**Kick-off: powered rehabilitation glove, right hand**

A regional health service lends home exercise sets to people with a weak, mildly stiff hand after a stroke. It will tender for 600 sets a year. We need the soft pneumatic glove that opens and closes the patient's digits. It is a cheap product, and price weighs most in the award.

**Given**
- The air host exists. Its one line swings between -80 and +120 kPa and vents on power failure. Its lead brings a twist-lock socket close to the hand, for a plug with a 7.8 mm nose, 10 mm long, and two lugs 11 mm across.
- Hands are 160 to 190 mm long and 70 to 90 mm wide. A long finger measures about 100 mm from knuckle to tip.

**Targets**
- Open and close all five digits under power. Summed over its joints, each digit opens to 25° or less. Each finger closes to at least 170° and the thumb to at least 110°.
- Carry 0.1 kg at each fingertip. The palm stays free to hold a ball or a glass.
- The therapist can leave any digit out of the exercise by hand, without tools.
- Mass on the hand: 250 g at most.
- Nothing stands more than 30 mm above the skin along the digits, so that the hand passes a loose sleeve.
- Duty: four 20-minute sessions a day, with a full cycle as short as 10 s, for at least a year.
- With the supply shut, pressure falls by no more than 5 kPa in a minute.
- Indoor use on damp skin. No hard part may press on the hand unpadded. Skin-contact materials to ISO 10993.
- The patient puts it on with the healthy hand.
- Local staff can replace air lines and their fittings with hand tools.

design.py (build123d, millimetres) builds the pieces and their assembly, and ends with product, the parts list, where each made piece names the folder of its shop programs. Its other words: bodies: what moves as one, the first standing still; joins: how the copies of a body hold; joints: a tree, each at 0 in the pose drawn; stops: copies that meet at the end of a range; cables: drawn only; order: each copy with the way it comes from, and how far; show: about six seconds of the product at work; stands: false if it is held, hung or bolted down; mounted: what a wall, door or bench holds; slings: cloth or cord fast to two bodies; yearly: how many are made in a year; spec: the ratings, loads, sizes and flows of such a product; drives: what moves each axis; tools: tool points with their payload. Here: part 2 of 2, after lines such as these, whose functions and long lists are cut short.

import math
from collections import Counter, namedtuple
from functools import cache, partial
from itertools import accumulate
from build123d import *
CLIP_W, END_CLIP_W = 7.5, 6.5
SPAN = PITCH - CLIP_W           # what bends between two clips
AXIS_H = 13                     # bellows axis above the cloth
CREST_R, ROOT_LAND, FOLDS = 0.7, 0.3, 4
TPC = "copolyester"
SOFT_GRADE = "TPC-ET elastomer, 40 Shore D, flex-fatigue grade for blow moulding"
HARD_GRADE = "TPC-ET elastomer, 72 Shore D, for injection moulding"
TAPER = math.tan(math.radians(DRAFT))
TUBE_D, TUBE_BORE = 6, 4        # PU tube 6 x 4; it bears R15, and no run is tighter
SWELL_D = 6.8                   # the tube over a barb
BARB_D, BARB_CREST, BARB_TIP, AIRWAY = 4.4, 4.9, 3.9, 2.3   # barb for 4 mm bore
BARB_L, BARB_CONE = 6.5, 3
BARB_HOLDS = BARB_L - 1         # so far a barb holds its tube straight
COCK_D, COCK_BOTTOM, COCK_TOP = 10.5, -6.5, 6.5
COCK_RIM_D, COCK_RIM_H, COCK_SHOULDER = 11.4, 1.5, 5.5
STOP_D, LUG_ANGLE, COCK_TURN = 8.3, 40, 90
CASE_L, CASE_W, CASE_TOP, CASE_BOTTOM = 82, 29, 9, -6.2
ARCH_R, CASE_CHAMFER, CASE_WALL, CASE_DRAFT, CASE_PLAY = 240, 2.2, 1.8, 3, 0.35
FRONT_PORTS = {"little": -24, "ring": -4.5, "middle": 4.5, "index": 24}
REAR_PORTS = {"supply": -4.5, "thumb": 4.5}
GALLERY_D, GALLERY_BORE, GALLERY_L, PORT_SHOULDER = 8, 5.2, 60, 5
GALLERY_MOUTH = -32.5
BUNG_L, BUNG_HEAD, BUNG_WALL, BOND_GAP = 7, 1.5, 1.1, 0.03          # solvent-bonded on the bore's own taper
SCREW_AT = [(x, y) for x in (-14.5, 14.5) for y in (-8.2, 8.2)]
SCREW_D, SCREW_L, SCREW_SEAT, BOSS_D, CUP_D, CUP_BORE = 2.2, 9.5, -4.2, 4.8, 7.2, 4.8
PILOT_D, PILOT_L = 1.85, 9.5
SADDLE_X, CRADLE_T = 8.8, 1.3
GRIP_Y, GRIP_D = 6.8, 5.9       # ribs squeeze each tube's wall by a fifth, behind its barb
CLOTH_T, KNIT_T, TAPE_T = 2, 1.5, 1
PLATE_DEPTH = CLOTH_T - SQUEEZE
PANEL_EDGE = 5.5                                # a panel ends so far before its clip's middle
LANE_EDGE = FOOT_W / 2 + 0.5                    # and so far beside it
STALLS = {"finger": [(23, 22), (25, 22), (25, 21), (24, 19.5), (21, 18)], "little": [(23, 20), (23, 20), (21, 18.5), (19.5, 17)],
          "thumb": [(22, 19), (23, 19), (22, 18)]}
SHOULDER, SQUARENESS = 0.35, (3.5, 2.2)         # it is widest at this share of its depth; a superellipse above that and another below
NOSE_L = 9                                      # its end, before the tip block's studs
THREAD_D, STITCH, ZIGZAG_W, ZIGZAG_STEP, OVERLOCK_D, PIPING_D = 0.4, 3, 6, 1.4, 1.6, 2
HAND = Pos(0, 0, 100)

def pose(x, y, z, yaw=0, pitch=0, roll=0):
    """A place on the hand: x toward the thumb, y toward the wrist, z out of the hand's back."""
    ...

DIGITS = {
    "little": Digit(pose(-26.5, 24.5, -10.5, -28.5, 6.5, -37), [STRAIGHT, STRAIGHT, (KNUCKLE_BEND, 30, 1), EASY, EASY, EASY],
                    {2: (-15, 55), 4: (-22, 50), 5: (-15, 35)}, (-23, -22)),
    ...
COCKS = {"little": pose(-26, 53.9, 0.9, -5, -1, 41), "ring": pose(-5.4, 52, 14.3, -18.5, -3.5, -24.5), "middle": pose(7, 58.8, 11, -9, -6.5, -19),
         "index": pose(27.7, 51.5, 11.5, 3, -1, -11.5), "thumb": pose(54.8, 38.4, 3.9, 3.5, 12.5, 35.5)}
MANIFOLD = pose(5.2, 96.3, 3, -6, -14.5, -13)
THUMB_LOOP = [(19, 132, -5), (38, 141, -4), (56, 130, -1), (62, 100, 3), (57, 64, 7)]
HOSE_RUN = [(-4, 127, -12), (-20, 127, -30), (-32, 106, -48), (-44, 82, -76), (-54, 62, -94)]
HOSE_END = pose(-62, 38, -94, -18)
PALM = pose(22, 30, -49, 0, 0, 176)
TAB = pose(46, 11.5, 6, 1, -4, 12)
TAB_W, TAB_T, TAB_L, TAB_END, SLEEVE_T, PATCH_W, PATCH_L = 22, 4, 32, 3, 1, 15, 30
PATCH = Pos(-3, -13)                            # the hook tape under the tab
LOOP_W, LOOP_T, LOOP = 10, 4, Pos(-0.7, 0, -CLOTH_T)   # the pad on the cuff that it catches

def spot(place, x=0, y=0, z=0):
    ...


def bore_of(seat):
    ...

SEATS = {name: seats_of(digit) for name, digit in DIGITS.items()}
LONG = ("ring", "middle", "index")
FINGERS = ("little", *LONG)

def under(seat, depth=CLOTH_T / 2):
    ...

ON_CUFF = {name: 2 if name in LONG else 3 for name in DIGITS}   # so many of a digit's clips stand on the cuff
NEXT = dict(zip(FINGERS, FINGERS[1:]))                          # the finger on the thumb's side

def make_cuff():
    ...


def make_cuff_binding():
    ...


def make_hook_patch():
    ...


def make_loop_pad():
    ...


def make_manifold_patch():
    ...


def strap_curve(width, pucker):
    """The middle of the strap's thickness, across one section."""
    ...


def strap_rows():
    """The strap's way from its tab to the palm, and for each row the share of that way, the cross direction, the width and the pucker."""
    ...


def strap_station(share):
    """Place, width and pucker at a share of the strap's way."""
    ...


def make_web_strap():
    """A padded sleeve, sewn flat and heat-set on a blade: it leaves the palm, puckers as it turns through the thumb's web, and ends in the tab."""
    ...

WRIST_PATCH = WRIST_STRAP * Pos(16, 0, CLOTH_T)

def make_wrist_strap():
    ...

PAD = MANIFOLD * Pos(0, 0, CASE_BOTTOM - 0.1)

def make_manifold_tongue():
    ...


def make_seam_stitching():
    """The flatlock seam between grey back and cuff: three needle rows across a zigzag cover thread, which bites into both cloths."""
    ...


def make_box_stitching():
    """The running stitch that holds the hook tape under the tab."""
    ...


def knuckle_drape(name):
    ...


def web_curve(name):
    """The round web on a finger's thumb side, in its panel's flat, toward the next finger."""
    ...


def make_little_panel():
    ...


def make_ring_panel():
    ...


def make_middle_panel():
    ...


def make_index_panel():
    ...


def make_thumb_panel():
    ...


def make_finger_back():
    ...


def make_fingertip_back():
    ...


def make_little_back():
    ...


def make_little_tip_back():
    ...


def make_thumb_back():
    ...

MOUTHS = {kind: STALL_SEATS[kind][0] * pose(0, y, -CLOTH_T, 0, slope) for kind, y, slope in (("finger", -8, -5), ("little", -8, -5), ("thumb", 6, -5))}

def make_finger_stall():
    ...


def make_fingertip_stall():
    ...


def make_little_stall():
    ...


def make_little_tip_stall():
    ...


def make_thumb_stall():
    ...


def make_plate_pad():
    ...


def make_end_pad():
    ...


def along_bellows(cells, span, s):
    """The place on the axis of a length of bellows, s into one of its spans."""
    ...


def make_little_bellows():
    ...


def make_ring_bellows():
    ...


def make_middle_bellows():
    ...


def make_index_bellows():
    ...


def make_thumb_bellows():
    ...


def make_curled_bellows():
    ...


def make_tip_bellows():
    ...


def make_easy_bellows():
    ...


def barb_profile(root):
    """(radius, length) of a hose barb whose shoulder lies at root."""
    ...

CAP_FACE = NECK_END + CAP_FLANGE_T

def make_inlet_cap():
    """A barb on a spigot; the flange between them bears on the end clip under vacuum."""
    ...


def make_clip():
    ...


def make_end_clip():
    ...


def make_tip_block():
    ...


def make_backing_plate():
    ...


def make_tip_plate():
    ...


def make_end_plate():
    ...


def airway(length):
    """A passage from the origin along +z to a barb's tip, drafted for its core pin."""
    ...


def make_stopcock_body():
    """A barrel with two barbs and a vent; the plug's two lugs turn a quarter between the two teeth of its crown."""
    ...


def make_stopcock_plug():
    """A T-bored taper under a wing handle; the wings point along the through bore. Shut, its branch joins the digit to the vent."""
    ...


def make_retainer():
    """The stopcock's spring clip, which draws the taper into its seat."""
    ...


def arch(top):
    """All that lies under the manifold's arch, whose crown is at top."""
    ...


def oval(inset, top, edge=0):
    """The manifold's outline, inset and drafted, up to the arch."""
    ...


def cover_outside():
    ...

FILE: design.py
def cover_room():
    return oval(CASE_WALL, CASE_TOP - CASE_WALL, CASE_CHAMFER - 1)


PORTS = [(x, -1) for x in FRONT_PORTS.values()] + [(x, 1) for x in REAR_PORTS.values()]
SLOT_W = SWELL_D + 0.2


def tube_slots():
    """Arched slots in the cover's skirt, open downward."""
    with BuildPart() as slots:
        for x, side in PORTS:
            with BuildSketch(Plane.XZ.offset(-side * CASE_W / 2)), Locations((x, 0)):
                Circle(SLOT_W / 2)
                Polygon((-SLOT_W / 2, 0), (-SLOT_W / 2 - 0.3, -14), (SLOT_W / 2 + 0.3, -14), (SLOT_W / 2, 0), align=None)
            extrude(amount=CASE_WALL + 1.2, both=True)
    return slots.part


def cradle(wall):
    """One shell's ribs, from its wall at that height to the middle: two saddles for the gallery, and a grip for each tube."""
    with BuildPart() as ribs:
        for x, y, size in [(x, 0, (CRADLE_T, 2 * GRIP_Y)) for x in (-SADDLE_X, SADDLE_X)] + [(x, side * GRIP_Y, (GRIP_D + 3.6, CRADLE_T)) for x, side in PORTS]:
            with BuildSketch(Plane((x, y, wall), x_dir=(1, 0, 0), z_dir=(0, 0, -wall))):
                Rectangle(*size)
            extrude(amount=abs(wall) - 0.1, taper=1)
        Cylinder(GALLERY_D / 2, GALLERY_L, rotation=(0, 90, 0), mode=Mode.SUBTRACT)
        with Locations(*((x, side * GRIP_Y, 0) for x, side in PORTS)):
            Cylinder(GRIP_D / 2, 2 * CRADLE_T, rotation=(90, 0, 0), mode=Mode.SUBTRACT)
    return ribs.part


BOSS_FOOT = SCREW_SEAT + 1.4


def make_manifold_cover():
    outside, room, slots, rim = cover_outside(), cover_room(), tube_slots(), arch(CASE_BOTTOM)
    ribs = cradle(CASE_TOP - 1) & arch(CASE_TOP - 1.2)
    with BuildPart() as cover:
        add(outside)
        add(room, mode=Mode.SUBTRACT)
        add(rim, mode=Mode.SUBTRACT)
        add(slots, mode=Mode.SUBTRACT)
        with Locations(*((x, y, BOSS_FOOT) for x, y in SCREW_AT)):
            Cone(BOSS_D / 2 - 0.1, BOSS_D / 2 + 0.02, CASE_TOP - 1.6 - BOSS_FOOT, align=(Align.CENTER, Align.CENTER, Align.MIN))
            Cone(PILOT_D / 2, PILOT_D / 2 - PILOT_L * TAPER, PILOT_L, align=(Align.CENTER, Align.CENTER, Align.MIN), mode=Mode.SUBTRACT)
        add(ribs)
    return cover.part


def make_manifold_base():
    """Closes the cover from below; it carries the gallery, and its tongues fill the slots under the tubes."""
    plate, ribs, underside = oval(CASE_WALL + CASE_PLAY, CASE_BOTTOM + CASE_WALL), cradle(CASE_BOTTOM - 1), arch(CASE_BOTTOM)
    with BuildPart() as base:
        add(plate)
        for x, side in PORTS:
            with BuildSketch(Plane.XY.offset(-12)), Locations((x, side * (CASE_W / 2 - 1.4))):
                Rectangle(SLOT_W, 3)
            extrude(amount=10.2, taper=CASE_DRAFT)
            with Locations((x, side * CASE_W / 2, 0)):
                Cylinder(SLOT_W / 2, 8, rotation=(90, 0, 0), mode=Mode.SUBTRACT)
        add(ribs)
        with Locations(*((x, y, BOSS_FOOT) for x, y in SCREW_AT)):
            Cone(CUP_D / 2 + 0.1, CUP_D / 2, 3, align=(Align.CENTER, Align.CENTER, Align.MAX))
            Cylinder(SCREW_D / 2 + 0.15, 6, mode=Mode.SUBTRACT)
        with Locations(*((x, y, SCREW_SEAT) for x, y in SCREW_AT)):
            Cone(CUP_BORE / 2 + 0.1, CUP_BORE / 2, 6, align=(Align.CENTER, Align.CENTER, Align.MAX), mode=Mode.SUBTRACT)
        add(underside, mode=Mode.SUBTRACT)
    return base.part


def make_air_gallery():
    """One pipe, open at its -x end, with four barbs forward and two to the rear."""
    bore_l, port = GALLERY_L - CASE_WALL, airway(PORT_SHOULDER + BARB_L)
    with BuildPart() as gallery:
        with Locations((GALLERY_MOUTH + GALLERY_L / 2, 0, 0)):
            Cylinder(GALLERY_D / 2, GALLERY_L, rotation=(0, 90, 0))
        with Locations((GALLERY_MOUTH + GALLERY_L, 0, 0)):
            Cone(GALLERY_D / 2, GALLERY_D / 4, 0.5, rotation=(0, 90, 0), align=(Align.CENTER, Align.CENTER, Align.MIN))
        for x, side in PORTS:
            with BuildSketch(), Locations((x, 0)):
                Polygon(*((r, side * y) for r, y in [(0, 0), (SWELL_D / 2 - 0.4, 0), (SWELL_D / 2 - 0.4, PORT_SHOULDER), *barb_profile(PORT_SHOULDER), (0, PORT_SHOULDER + BARB_L)][::side]), align=None)
            revolve(axis=Axis((x, 0, 0), (0, 1, 0)))
        with Locations((GALLERY_MOUTH, 0, 0)):
            Cone(GALLERY_BORE / 2, GALLERY_BORE / 2 - bore_l * TAPER, bore_l, rotation=(0, 90, 0), align=(Align.CENTER, Align.CENTER, Align.MIN), mode=Mode.SUBTRACT)
        with Locations(*(Pos(x, 0, 0) * Rot(X=-90 * side) for x, side in PORTS)):
            add(port, mode=Mode.SUBTRACT)
    return gallery.part


def make_gallery_bung():
    """A cored spigot on the taper of the gallery's bore: 100 mm2 of solvent bond against 2.5 N."""
    r = GALLERY_BORE / 2 - BOND_GAP
    tip = r - BUNG_L * TAPER
    with BuildPart() as bung:
        with BuildSketch(Plane.XZ):
            Polygon((0, BUNG_HEAD), (0, 0), (tip - BUNG_WALL - BUNG_L * TAPER, 0), (tip - BUNG_WALL, -BUNG_L), (tip - 0.3, -BUNG_L), (tip, 0.5 - BUNG_L), (r, 0),
                    (GALLERY_D / 2, 0), (GALLERY_D / 2, BUNG_HEAD), align=None)
        revolve(axis=Axis.Z)
    return bung.part


def make_screw():
    """Pan head tapping screw: 6.3 mm of full thread stands in its boss, and its tip 1.4 off the floor."""
    with BuildPart() as screw:
        with BuildSketch(Plane.XZ):
            Polygon((0, -SCREW_L), (0.2, -SCREW_L), (SCREW_D / 2, 1.76 - SCREW_L), (SCREW_D / 2, 0), (2.1, 0), (2.1, 1.06), (1.4, 1.83), (0, 1.83), align=None)
        revolve(axis=Axis.Z)
        with Locations((0, 0, 1.83)):
            Box(2.2, 0.5, 2, mode=Mode.SUBTRACT)
            Box(0.5, 2.2, 2, mode=Mode.SUBTRACT)
    return screw.part


# ================================================================ tubes: each starts at its own origin, on a barb that points along +y
BACKWARD = Rot(Z=180)


def two_arcs(a, ahead, b, behind):
    """The gentlest run of a short tube between two barbs, at a and b, that point ahead and behind."""
    run, spread = b - a, 2 * (1 + ahead.dot(behind))
    along = run.dot(ahead - behind)
    middle = (a + b + (ahead + behind) * ((math.sqrt(along ** 2 + spread * run.dot(run)) - along) / spread)) / 2
    return [Edge.make_tangent_arc(a, ahead, middle), Edge.make_tangent_arc(b, behind, middle)]


def hose(end, via=(), lead=(0, 0)):
    """A length of tube from the barb at the origin to the barb at end; it swells over both. lead: how far it runs straight on."""
    barbs, straight = (Location(), end), [BARB_HOLDS + more for more in lead]
    points = [spot(barbs[0], 0, straight[0]), *via, spot(end, 0, straight[1])]
    lengths = [0, *accumulate((b - a).length for a, b in zip(points, points[1:]))]
    ahead, behind = (Plane(barb).y_dir for barb in barbs)
    with BuildPart() as tube:
        with BuildLine():
            add(Edge.make_spline(points, [ahead, -behind], parameters=lengths, scale=False) if via else two_arcs(points[0], ahead, points[1], behind))
        with BuildSketch(Plane.XZ.offset(-straight[0])):
            Circle(TUBE_D / 2)
            Circle(TUBE_BORE / 2, mode=Mode.SUBTRACT)
        sweep()
        for barb, length in zip(barbs, straight):
            crest, grip = BARB_L - BARB_CONE, BARB_D / 2 - 0.15
            with BuildSketch(Plane(barb)):
                Polygon((grip, 0), (SWELL_D / 2 - 0.1, 0), (SWELL_D / 2, crest), (TUBE_D / 2 + 0.1, length + 0.4), (TUBE_BORE / 2 - 0.1, length + 0.4),
                        (BARB_CREST / 2 - 0.2, crest), (grip, crest - 0.5), align=None)
            revolve(axis=Axis(barb.position, Plane(barb).y_dir))
    return tube.part


INLETS = {name: bore_of(digit.root) * Pos(0, CAP_FACE, 0) for name, digit in DIGITS.items()}
OUTLETS = {**{name: MANIFOLD * Pos(x, -PORT_SHOULDER, 0) * BACKWARD for name, x in FRONT_PORTS.items()},
           **{name: MANIFOLD * Pos(x, PORT_SHOULDER, 0) for name, x in REAR_PORTS.items()}}
THROUGH_WALL = CASE_W / 2 - PORT_SHOULDER - BARB_HOLDS


def digit_tube(name):
    return hose(INLETS[name].inverse() * COCKS[name] * Pos(0, -COCK_SHOULDER, 0) * BACKWARD)


def feed_tube(name, via=()):
    back = OUTLETS[name].inverse()
    return hose(back * COCKS[name] * Pos(0, COCK_SHOULDER, 0), [spot(back, *p) for p in via], (THROUGH_WALL, 0))


def make_little_tube():
    return digit_tube("little")


def make_ring_tube():
    return digit_tube("ring")


def make_middle_tube():
    return digit_tube("middle")


def make_index_tube():
    return digit_tube("index")


def make_thumb_tube():
    return digit_tube("thumb")


def make_little_feed():
    return feed_tube("little")


def make_ring_feed():
    return feed_tube("ring")


def make_middle_feed():
    return feed_tube("middle")


def make_index_feed():
    return feed_tube("index")


def make_thumb_feed():
    return feed_tube("thumb", THUMB_LOOP)


def make_supply_hose():
    back = OUTLETS["supply"].inverse()
    return hose(back * HOSE_END, [spot(back, *p) for p in HOSE_RUN], (THROUGH_WALL, 0))


def make_hose_plug():
    """Twist-lock plug with a 4 mm barb, as the host's socket takes it."""
    with BuildPart() as plug:
        with BuildSketch():
            Polygon((AIRWAY / 2, -22), (3.4, -22), (3.9, -21), (3.9, -12), (6, -12), (6, -2), (4.5, 0), *barb_profile(0), (AIRWAY / 2, BARB_L), align=None)
        revolve(axis=Axis.Y)
        with Locations((-4.5, -15, 0), (4.5, -15, 0)):
            Box(2, 2, 2.5)
    return plug.part


# ================================================================ the glove
ROOTS, TIPS = ([seats[end] for seats in SEATS.values()] for end in (0, -1))
BETWEEN = [seat for seats in SEATS.values() for seat in seats[1:-1]]
PADDED = {name: 3 if name == "thumb" else 4 for name in DIGITS}   # so many of a digit's plates lie behind its stall
FINGER_MOUTHS = [SEATS[name][4] * SEATS["middle"][4].inverse() * MOUTHS["finger"] for name in LONG]

if __name__ == "__main__":
    curled, tip_bellows, easy = make_curled_bellows(), make_tip_bellows(), make_easy_bellows()
    clip, end_clip, block, inlet_cap = make_clip(), make_end_clip(), make_tip_block(), make_inlet_cap()
    plate, end_plate, tip_plate, pad, end_pad = make_backing_plate(), make_end_plate(), make_tip_plate(), make_plate_pad(), make_end_pad()
    cock_body, cock_plug, push_on, screw, patch = make_stopcock_body(), make_stopcock_plug(), make_retainer(), make_screw(), make_hook_patch()
    finger_back, tip_back, finger_stall, tip_stall = make_finger_back(), make_fingertip_back(), make_finger_stall(), make_fingertip_stall()
    assembly = Compound(children=[
        HAND * make_cuff(),  # Cuff-1
        HAND * make_cuff_binding(),  # Cuff binding-1
        HAND * make_web_strap(),  # Web strap-1
        HAND * TAB * PATCH * patch,  # Hook patch-1
        HAND * WRIST_PATCH * patch,  # Hook patch-2
        HAND * TAB * PATCH * LOOP * make_loop_pad(),  # Loop pad-1
        HAND * PAD * make_manifold_patch(),  # Manifold patch-1
        HAND * make_wrist_strap(),  # Wrist strap-1
        HAND * make_seam_stitching(),  # Seam stitching-1
        HAND * TAB * PATCH * make_box_stitching(),  # Box stitching-1
        HAND * make_manifold_tongue(),  # Manifold tongue-1
        HAND * make_little_panel(),  # Little panel-1
        HAND * make_ring_panel(),  # Ring panel-1
        HAND * make_middle_panel(),  # Middle panel-1
        HAND * make_index_panel(),  # Index panel-1
        HAND * make_thumb_panel(),  # Thumb panel-1
        *[HAND * SEATS[name][4] * finger_back for name in LONG],  # Finger back
        *[HAND * SEATS[name][6] * tip_back for name in LONG],  # Fingertip back
        HAND * SEATS["little"][4] * make_little_back(),  # Little back-1
        HAND * SEATS["little"][5] * make_little_tip_back(),  # Little tip back-1
        HAND * SEATS["thumb"][4] * make_thumb_back(),  # Thumb back-1
        *[HAND * mouth * finger_stall for mouth in FINGER_MOUTHS],  # Finger stall
        *[HAND * mouth * tip_stall for mouth in FINGER_MOUTHS],  # Fingertip stall
        HAND * MOUTHS["little"] * make_little_stall(),  # Little stall-1
        HAND * MOUTHS["little"] * make_little_tip_stall(),  # Little tip stall-1
        HAND * MOUTHS["thumb"] * make_thumb_stall(),  # Thumb stall-1
        *[HAND * seat * end_clip for seat in ROOTS],  # End clip
        *[HAND * seat * clip for seat in BETWEEN],  # Clip
        *[HAND * seat * block for seat in TIPS],  # Tip block
        *[HAND * under(seat, PLATE_DEPTH) * end_plate for seat in ROOTS],  # End plate
        *[HAND * under(seat, PLATE_DEPTH) * plate for seat in BETWEEN],  # Backing plate
        *[HAND * under(seat, PLATE_DEPTH) * tip_plate for seat in TIPS],  # Tip plate
        *[HAND * under(seat, CLOTH_T) * end_pad for seat in ROOTS],  # End pad
        *[HAND * under(seat, CLOTH_T) * pad for name, seats in SEATS.items() for seat in seats[1:PADDED[name]]],  # Plate pad
        HAND * bore_of(SEATS["little"][0]) * make_little_bellows(),  # Little bellows-1
        HAND * bore_of(SEATS["ring"][0]) * make_ring_bellows(),  # Ring bellows-1
        HAND * bore_of(SEATS["middle"][0]) * make_middle_bellows(),  # Middle bellows-1
        HAND * bore_of(SEATS["index"][0]) * make_index_bellows(),  # Index bellows-1
        HAND * bore_of(SEATS["thumb"][0]) * make_thumb_bellows(),  # Thumb bellows-1
        *[HAND * bore_of(SEATS[name][4]) * curled for name in LONG],  # Curled bellows
        *[HAND * bore_of(SEATS[name][6]) * tip_bellows for name in LONG],  # Tip bellows
        *[HAND * bore_of(seat) * easy for name in ("little", "thumb") for seat in SEATS[name][4:-1]],  # Easy bellows
        *[HAND * bore_of(seat) * inlet_cap for seat in ROOTS],  # Inlet cap
        *[HAND * place * cock_body for place in COCKS.values()],  # Stopcock body
        *[HAND * place * cock_plug for place in COCKS.values()],  # Stopcock plug
        *[HAND * place * Pos(0, 0, COCK_BOTTOM) * push_on for place in COCKS.values()],  # Retainer
        HAND * INLETS["little"] * make_little_tube(),  # Little tube-1
        HAND * INLETS["ring"] * make_ring_tube(),  # Ring tube-1
        HAND * INLETS["middle"] * make_middle_tube(),  # Middle tube-1
        HAND * INLETS["index"] * make_index_tube(),  # Index tube-1
        HAND * INLETS["thumb"] * make_thumb_tube(),  # Thumb tube-1
        HAND * OUTLETS["little"] * make_little_feed(),  # Little feed-1
        HAND * OUTLETS["ring"] * make_ring_feed(),  # Ring feed-1
        HAND * OUTLETS["middle"] * make_middle_feed(),  # Middle feed-1
        HAND * OUTLETS["index"] * make_index_feed(),  # Index feed-1
        HAND * OUTLETS["thumb"] * make_thumb_feed(),  # Thumb feed-1
        HAND * OUTLETS["supply"] * make_supply_hose(),  # Supply hose-1
        HAND * HOSE_END * make_hose_plug(),  # Hose plug-1
        HAND * MANIFOLD * make_manifold_cover(),  # Manifold cover-1
        HAND * MANIFOLD * make_manifold_base(),  # Manifold base-1
        HAND * MANIFOLD * make_air_gallery(),  # Air gallery-1
        HAND * MANIFOLD * Rot(Y=-90) * Pos(0, 0, -GALLERY_MOUTH) * make_gallery_bung(),  # Gallery bung-1
        *[HAND * MANIFOLD * Pos(x, y, SCREW_SEAT) * Rot(X=180) * screw for x, y in SCREW_AT],  # Screw
    ])

# ================================================================ product
def made(name, material, finish, **words):
    return {name: {"folder": name.lower().replace(" ", "_"), "material": material, "finish": finish, **words}}


BACKS = {"little": ["Little panel", "Little back", "Little tip back"], "thumb": ["Thumb panel", "Thumb back"],
         **{name: [f"{name.title()} panel", "Finger back", "Fingertip back"] for name in LONG}}
KNITS = {"little": ["Little stall", "Little tip stall"], "thumb": ["Thumb stall"], **dict.fromkeys(LONG, ["Finger stall", "Fingertip stall"])}
BELLOWS = {"little": ["Little bellows", "Easy bellows", "Easy bellows"], "thumb": ["Thumb bellows", "Easy bellows"],
           **{name: [f"{name.title()} bellows", "Curled bellows", "Tip bellows"] for name in LONG}}
pieces = made("Web strap", "fabric", "#202023 fabric") | made("Plate pad", "foam", "#9a9a9a fabric") | made("End pad", "foam", "#9a9a9a fabric")
for name in ("Cuff", "Cuff binding", "Loop pad", "Wrist strap", "Manifold tongue"):
    pieces |= made(name, "fabric", "#151517 fabric")
for digit in DIGITS:
    for name in BACKS[digit] + KNITS[digit]:
        pieces |= made(name, "fabric", "#9a9a9a fabric")
    for name in BELLOWS[digit]:
        pieces |= made(name, TPC, "black plastic", grade=SOFT_GRADE, flexible=True)
for name in ("Clip", "End clip"):
    pieces |= made(name, "acetal (POM)", "#222224 plastic", set=True)
pieces |= made("Backing plate", "PA6", "black plastic")
for name in ("End plate", "Tip plate"):
    pieces |= made(name, "PA6-GF30", "black plastic")
pieces |= made("Inlet cap", TPC, "black plastic", grade=HARD_GRADE) | made("Tip block", TPC, "#222224 plastic", grade=HARD_GRADE, set=True)
pieces |= made("Manifold cover", "ABS", "#303134 plastic") | made("Manifold base", "ABS", "#303134 plastic")
pieces |= made("Air gallery", "ABS", "black plastic") | made("Gallery bung", "ABS", "black plastic")
STOPCOCK = "three-way stopcock with T-bored plug, two 4 mm barbs and a vent hole, -1 to 3 bar, its plug drawn in by a spring clip as a friction brake of 0.05 N m"
for name in ("Stopcock body", "Stopcock plug"):
    pieces[name] = {"bought": STOPCOCK, "material": "acetal (POM)", "finish": "white plastic"}
pieces["Retainer"] = {"bought": STOPCOCK, "material": "stainless spring steel 301", "finish": "stainless steel", "flexible": True}
for name in [*(f"{digit.title()} {what}" for digit in DIGITS for what in ("tube", "feed")), "Supply hose"]:
    pieces[name] = {"bought": "PU air tube 6 x 4, 8 bar, cut to length", "material": "TPU", "finish": "black plastic", "tube": TUBE_D}
pieces["Hose plug"] = {"bought": "twist-lock air plug with 4 mm barb", "material": "acetal (POM)", "finish": "white plastic", "grams": 2}
for name, colour in (("Seam stitching", "#151517"), ("Box stitching", "#2c2c2e")):
    pieces[name] = {"bought": "polyester sewing thread Tex 70", "material": "fabric", "finish": f"{colour} fabric"}
pieces["Hook patch"] = {"bought": "sew-on nylon hook tape 30 wide, cut to length", "material": "fabric", "finish": "#151517 fabric"}
pieces["Manifold patch"] = {"bought": "self-adhesive nylon hook tape pad 24 x 22", "material": "fabric", "finish": "#151517 fabric"}
pieces["Screw"] = {"bought": "TAPPING 2.2x9.5"}

# The names of each digit's copies, root first.
counts = Counter()


def copy(name):
    counts[name] += 1
    return f"{name}-{counts[name]}"


def way(place, x=0, y=0, z=0):
    return [round(v, 3) for v in spot(place, x, y, z) - place.position]


def world(place, x=0, y=0, z=0):
    return [round(v, 2) for v in spot(HAND * place, x, y, z)]


def put(copies, direction, travel=30):
    return {"put": [copies] if isinstance(copies, str) else copies, "from": direction, "travel": travel}


# A digit is one actuator with one air room: its spans share one pressure, as through a differential, and bend alike. The woven back keeps its
# length, so the hinges lie in it, 13 mm under the bellows' axis: one over each joint of the wearer, which gathers the bend of the spans about it.
# At a finger's full curl of 230 degrees each of five spans bends by 46, and its outer side takes 31 of the 38 mm that its folds hold.
# A hinge closes at +120 kPa; at -80 kPa it opens, while the back gathers until the fingertip bears in its stall. Rated is what it opens with when
# straight, peak what it closes with half curled. Over the last part of the curl, where the fingertip nears the palm, the folds take most of the thrust.
PRESSURE_BAR, PEAK_NM, RATED_NM, STROKE_S = 1.2, 0.26, 0.11, 5
PIVOT_S = CLIP_W / 2 + 1.5 * SPAN / FOLDS   # a hinge lies under the second fold of its span
PAYLOAD_KG = 0.1
JOINT_NAMES = {**dict.fromkeys(FINGERS, ("knuckle", "middle joint", "end joint")), "thumb": ("knuckle", "end joint")}
bodies, joins, joints, slings, drives, stops, tools, flows = {"hand": ["Cuff-1"]}, [], [], [], [], [], [], []
sewing_steps, stall_steps, actuator_steps, air_steps, feed_steps, curls = [], [], {}, [], [], {}
for name, digit in DIGITS.items():
    seats, last, title = SEATS[name], len(digit.cells), name.title()
    clips, plates = ([copy(kind) for kind in (first, *[middle] * (last - 1), end)]
                     for first, middle, end in (("End clip", "Clip", "Tip block"), ("End plate", "Backing plate", "Tip plate")))
    pads = [copy("Plate pad" if k else "End pad") for k in range(PADDED[name])]
    backs, knits, folds = ([copy(kind) for kind in kinds[name]] for kinds in (BACKS, KNITS, BELLOWS))
    inlet = copy("Inlet cap")
    joins += [[clip, plate, "stake"] for clip, plate in zip(clips, plates)]
    joins += [[pad, under_pad, "glue"] for k, pad in enumerate(pads) for under_pad in (plates[k], "Cuff-1" if k < ON_CUFF[name] else backs[0])]
    joins += [[a, b, "weld"] for a, b in zip([inlet, *folds], [*folds, clips[-1]])]
    joins += [[a, b, "sew"] for chain in (["Cuff-1", *backs], [backs[0], *knits]) for a, b in zip(chain, chain[1:])]
    joins += [[back, knit, "sew"] for back, knit in zip(backs[1:], knits)]
    joins.append([inlet, clips[0], "snap"])   # the cap's hard spigot, inside the first neck, springs the end clip's hook open
    clip_steps = []
    for k, seat in reversed(list(enumerate(seats[:last]))):
        clip_steps += [put(clips[k], way(seat, z=1)), *(put(below, way(seat, z=-1), 8) for below in [plates[k], *pads[k:k + 1]])]
    stall_steps += [put(knit, way(seats[k], z=-1), 8) for knit, k in zip(knits, (4, last))]

    on, axis, ends = "hand", pose(0, 0, 0, digit.axis[0], 0, digit.axis[1]), [*digit.joints, last]
    for n, (span, travel) in enumerate(digit.joints.items()):
        link, carried, first = f"{name} {JOINT_NAMES[name][n]}", slice(span + 1, ends[n + 1] + 1), span if n else 0
        cloths = [backs[n], *knits[max(n - 1, 0):n]]
        bodies[link], curls[link] = clips[carried] + plates[carried] + pads[carried] + cloths, travel
        bodies[on].append(folds[n])
        slings += [[piece, on, link] for piece in cloths]
        joins += [[folds[n], clip, "snap"] for clip in clips[first:ends[n + 1]]]
        pivot = bore_of(seats[span]) * along_bellows(digit.cells[span:], 0, PIVOT_S) * Pos(0, 0, -AXIS_H)
        share = Plane(axis).x_dir.dot(Plane(pivot).x_dir)
        joints.append({"name": link, "type": "hinge", "on": on, "moves": link, "at": world(pivot), "axis": way(axis, x=1), "range": list(travel), "flexes": folds[n]})
        drives.append({"joint": link, "by": [folds[n], clips[span + 1]], "rated": round(RATED_NM * share, 3), "peak": round(PEAK_NM * share, 3),
                       "speed": round((travel[1] - travel[0]) / STROKE_S, 1), **({"with": on} if n else {})})
        sewing_steps.append(put(backs[n], way(seats[span + 1], z=1), 12))
        on = link
    # A digit's actuator is heat-welded off the glove, each socket pushed over its spigot along their axis, and is leak-tested. Its necks then
    # snap into the hooks while the back's free end is folded down clear of the tip block's studs; that end is laid over them, and they are staked.
    welds = [{"put": folds[:1]}, *(put(piece, way(seats[k], y=-1), 10) for piece, k in zip([*folds[1:], clips[last]], ends[1:])), put(inlet, way(seats[0], y=1), 10)]
    actuator_steps[name] = [*clip_steps, {"group": f"{name} actuator", "steps": welds}, put(f"@{name} actuator", way(seats[0], x=-1), 25),
                            put(plates[last], way(seats[last], z=-1), 8)]
    tools.append({"on": clips[last], "at": world(seats[last], z=-10), "payload_kg": PAYLOAD_KG})

    cock, body, plug, retainer = COCKS[name], *map(copy, ("Stopcock body", "Stopcock plug", "Retainer"))
    tube, feed, valve = f"{title} tube-1", f"{title} feed-1", f"{name} stopcock"
    bodies[valve] = [plug, retainer]
    joints.append({"name": valve, "type": "hinge", "on": "hand", "moves": valve, "at": world(cock), "axis": way(cock, z=1), "range": [0, COCK_TURN], "holds_by": [plug, body]})
    stops += [{"joint": valve, "at": at, "between": [plug, body]} for at in (0, COCK_TURN)]
    joins += [[retainer, plug, "clamp"], [tube, inlet, "press"], [tube, body, "press"], [feed, body, "press"], [feed, "Air gallery-1", "press"]]
    air_steps += [put(tube, way(seats[0], y=1)), put([body, plug, retainer], way(cock, y=1))]
    feed_steps.append(put(feed, way(OUTLETS[name], y=1)))
    flows.append({"of": "air", "bar": PRESSURE_BAR, "in": world(HOSE_END, y=-21), "out": world(bore_of(seats[last]), y=2), "open": {valve: 0}, "shut": {valve: COCK_TURN}, "bore": 2})

# Each patch of hook tape catches on the loop face under it (pad, palm, tongue) and is peeled off by hand, so it is no lasting join.
joins += [["Cuff-1", other, "sew"] for other in ("Cuff binding-1", "Loop pad-1", "Web strap-1", "Wrist strap-1", "Manifold tongue-1", "Seam stitching-1")]
joins += [["Web strap-1", "Hook patch-1", "sew"], ["Box stitching-1", "Web strap-1", "sew"], ["Wrist strap-1", "Hook patch-2", "sew"],
          ["Manifold patch-1", "Manifold base-1", "glue"], ["Supply hose-1", "Air gallery-1", "press"], ["Supply hose-1", "Hose plug-1", "press"],
          ["Gallery bung-1", "Air gallery-1", "glue"]]
UP, BEHIND = way(MANIFOLD, z=1), way(MANIFOLD, y=1)
DOWN = [-v for v in UP]
# The back is sewn. While it lies open, each digit gets its clips and its actuator, from the thumb to the little finger, so that nothing stands
# before the hooks' open side. The stalls are then sewn on beside the clips, and cover the plates.
order = [
    {"put": ["Cuff-1"]}, *sewing_steps, {"put": ["Seam stitching-1"], "in_place": "threaded"},
    put("Cuff binding-1", [0, 1, 0]), put("Loop pad-1", way(TAB, z=1)), put("Manifold tongue-1", [0, 0, 1]),
    {"group": "web strap", "steps": [{"put": ["Web strap-1"]}, put("Hook patch-1", way(TAB, z=-1), 10), {"put": ["Box stitching-1"], "in_place": "threaded"}]},
    put("@web strap", way(TAB, 0, -1, 0.1), 100),
    {"group": "strap", "steps": [{"put": ["Wrist strap-1"]}, put("Hook patch-2", way(PALM, z=-1))]}, put("@strap", way(PALM, z=1)),
    *(step for name in reversed(DIGITS) for step in actuator_steps[name]), *stall_steps, *air_steps,
    {"group": "manifold", "steps": [
        {"put": ["Air gallery-1"]}, put("Gallery bung-1", way(MANIFOLD, x=-1)), *feed_steps, put("Supply hose-1", BEHIND), put("Hose plug-1", way(HOSE_END, y=-1)),
        put("Manifold cover-1", UP), put("Manifold base-1", DOWN), put([f"Screw-{n + 1}" for n in range(len(SCREW_AT))], DOWN), put("Manifold patch-1", DOWN)]},
    put("@manifold", [0, 1, 0], 40)]


def cord(d, colour, points):
    """A sewn-on cord through (body, point on the hand)."""
    ahead = lambda k: (points[min(k + 1, len(points) - 1)][1] - points[max(k - 1, 0)][1]).normalized()
    return {"d": d, "finish": f"{colour} fabric", "through": [[body, world(Location(p)), way(Location(), *ahead(k))] for k, (body, p) in enumerate(points)]}


def body_of(name, clip):
    return ["hand", *(f"{name} {joint}" for joint in JOINT_NAMES[name])][sum(span < clip for span in DIGITS[name].joints)]


def stall_edge(name):
    """The overlocked seam of a stall: out along one flank, round the tip and back along the other."""
    sizes, last, proud = STALLS.get(name, STALLS["finger"]), len(SEATS[name]) - 1, OVERLOCK_D / 3

    def point(clip, across, ahead=0):
        width, depth = sizes[clip - 3]
        return body_of(name, clip), spot(SEATS[name][clip], across * (width / 2 + proud), -ahead * (NOSE_L + proud), -CLOTH_T - SHOULDER * depth)

    first = 3 if name == "thumb" else 5
    nose = [point(last, -math.cos(a), math.sin(a)) for a in map(math.radians, range(0, 181, 30))]
    return [*(point(k, -1) for k in range(first, last)), *nose, *(point(k, 1) for k in range(last - 1, first - 1, -1))]


def finger_edge():
    """One overlock runs from the cuff round the little finger, through each web and round each finger, and back to the cuff."""
    lift = OVERLOCK_D / 3
    free = lambda name, side: [(body_of(name, k), spot(SEATS[name][k], side * (LANE_EDGE + lift), y, z)) for k, y, z in ((2, -PANEL_EDGE, 0), (3, 0, 0), (4, 0, -1))]
    points = free("little", -1)
    for name in FINGERS:
        points += stall_edge(name)
        if name in NEXT:
            web = [knuckle_drape(name).worn(p, CLOTH_T / 2 + lift) for p in web_curve(name)]
            points += [(body_of(name, 4), web[0]), (body_of(name, 4), web[1]), (body_of(NEXT[name], 4), web[2])]
    return points + free("index", 1)[::-1]


PIPED = strap_station(strap_rows()[1][2][0])   # the rolled hem lies across the pucker
CORDS = [cord(OVERLOCK_D, "#b4b4b4", finger_edge()), cord(OVERLOCK_D, "#b4b4b4", stall_edge("thumb")),
         cord(PIPING_D, "#151517", [("hand", spot(PIPED[0], *(p + Vector(0, 0, (TAB_T + PIPING_D) / 2)))) for p in strap_curve(*PIPED[1:]).positions([k / 10 for k in range(11)])])]


def curled_by(**shares):
    """Each digit named, curled by a share of its whole stroke."""
    return {link: round(low + (high - low) * shares[link.split()[0]], 1) for link, (low, high) in curls.items() if link.split()[0] in shares}


def shut(*names):
    return {f"{name} stopcock": COCK_TURN for name in names}


OPEN = curled_by(**dict.fromkeys(DIGITS, 0))
GRASP = curled_by(**dict.fromkeys(DIGITS, 0.8))
PINCH = curled_by(index=0.7, thumb=0.9)   # as on a pencil, with the other three shut off

# Supply: the glove has no electrics. Its one rail is air, -80 to +120 kPa, from the pump and two valves of the table-top host, which is
# left out. It runs through hose plug, supply hose and gallery, and to each digit through a feed, a stopcock and a tube.
product = {
    "name": "Soft pneumatic rehabilitation glove", "yearly": 600, "pieces": pieces, "bodies": bodies, "joins": joins, "joints": joints, "stops": stops,
    "slings": slings, "cables": CORDS, "drives": drives, "tools": tools, "order": order,
    "stands": False, "mounted": ["Cuff-1"],   # it is worn, and the wearer's hand holds the cuff
    "show": [{"move": OPEN, "seconds": 0.9}, {"move": GRASP, "seconds": 1.4}, {"move": OPEN, "seconds": 1.2},
             {"move": shut("little", "ring", "middle"), "seconds": 0.6}, {"move": PINCH, "seconds": 1.3}, {"move": shut("index", "thumb"), "seconds": 0.6}],
    "spec": {"grams": 200, "flows": flows},
}
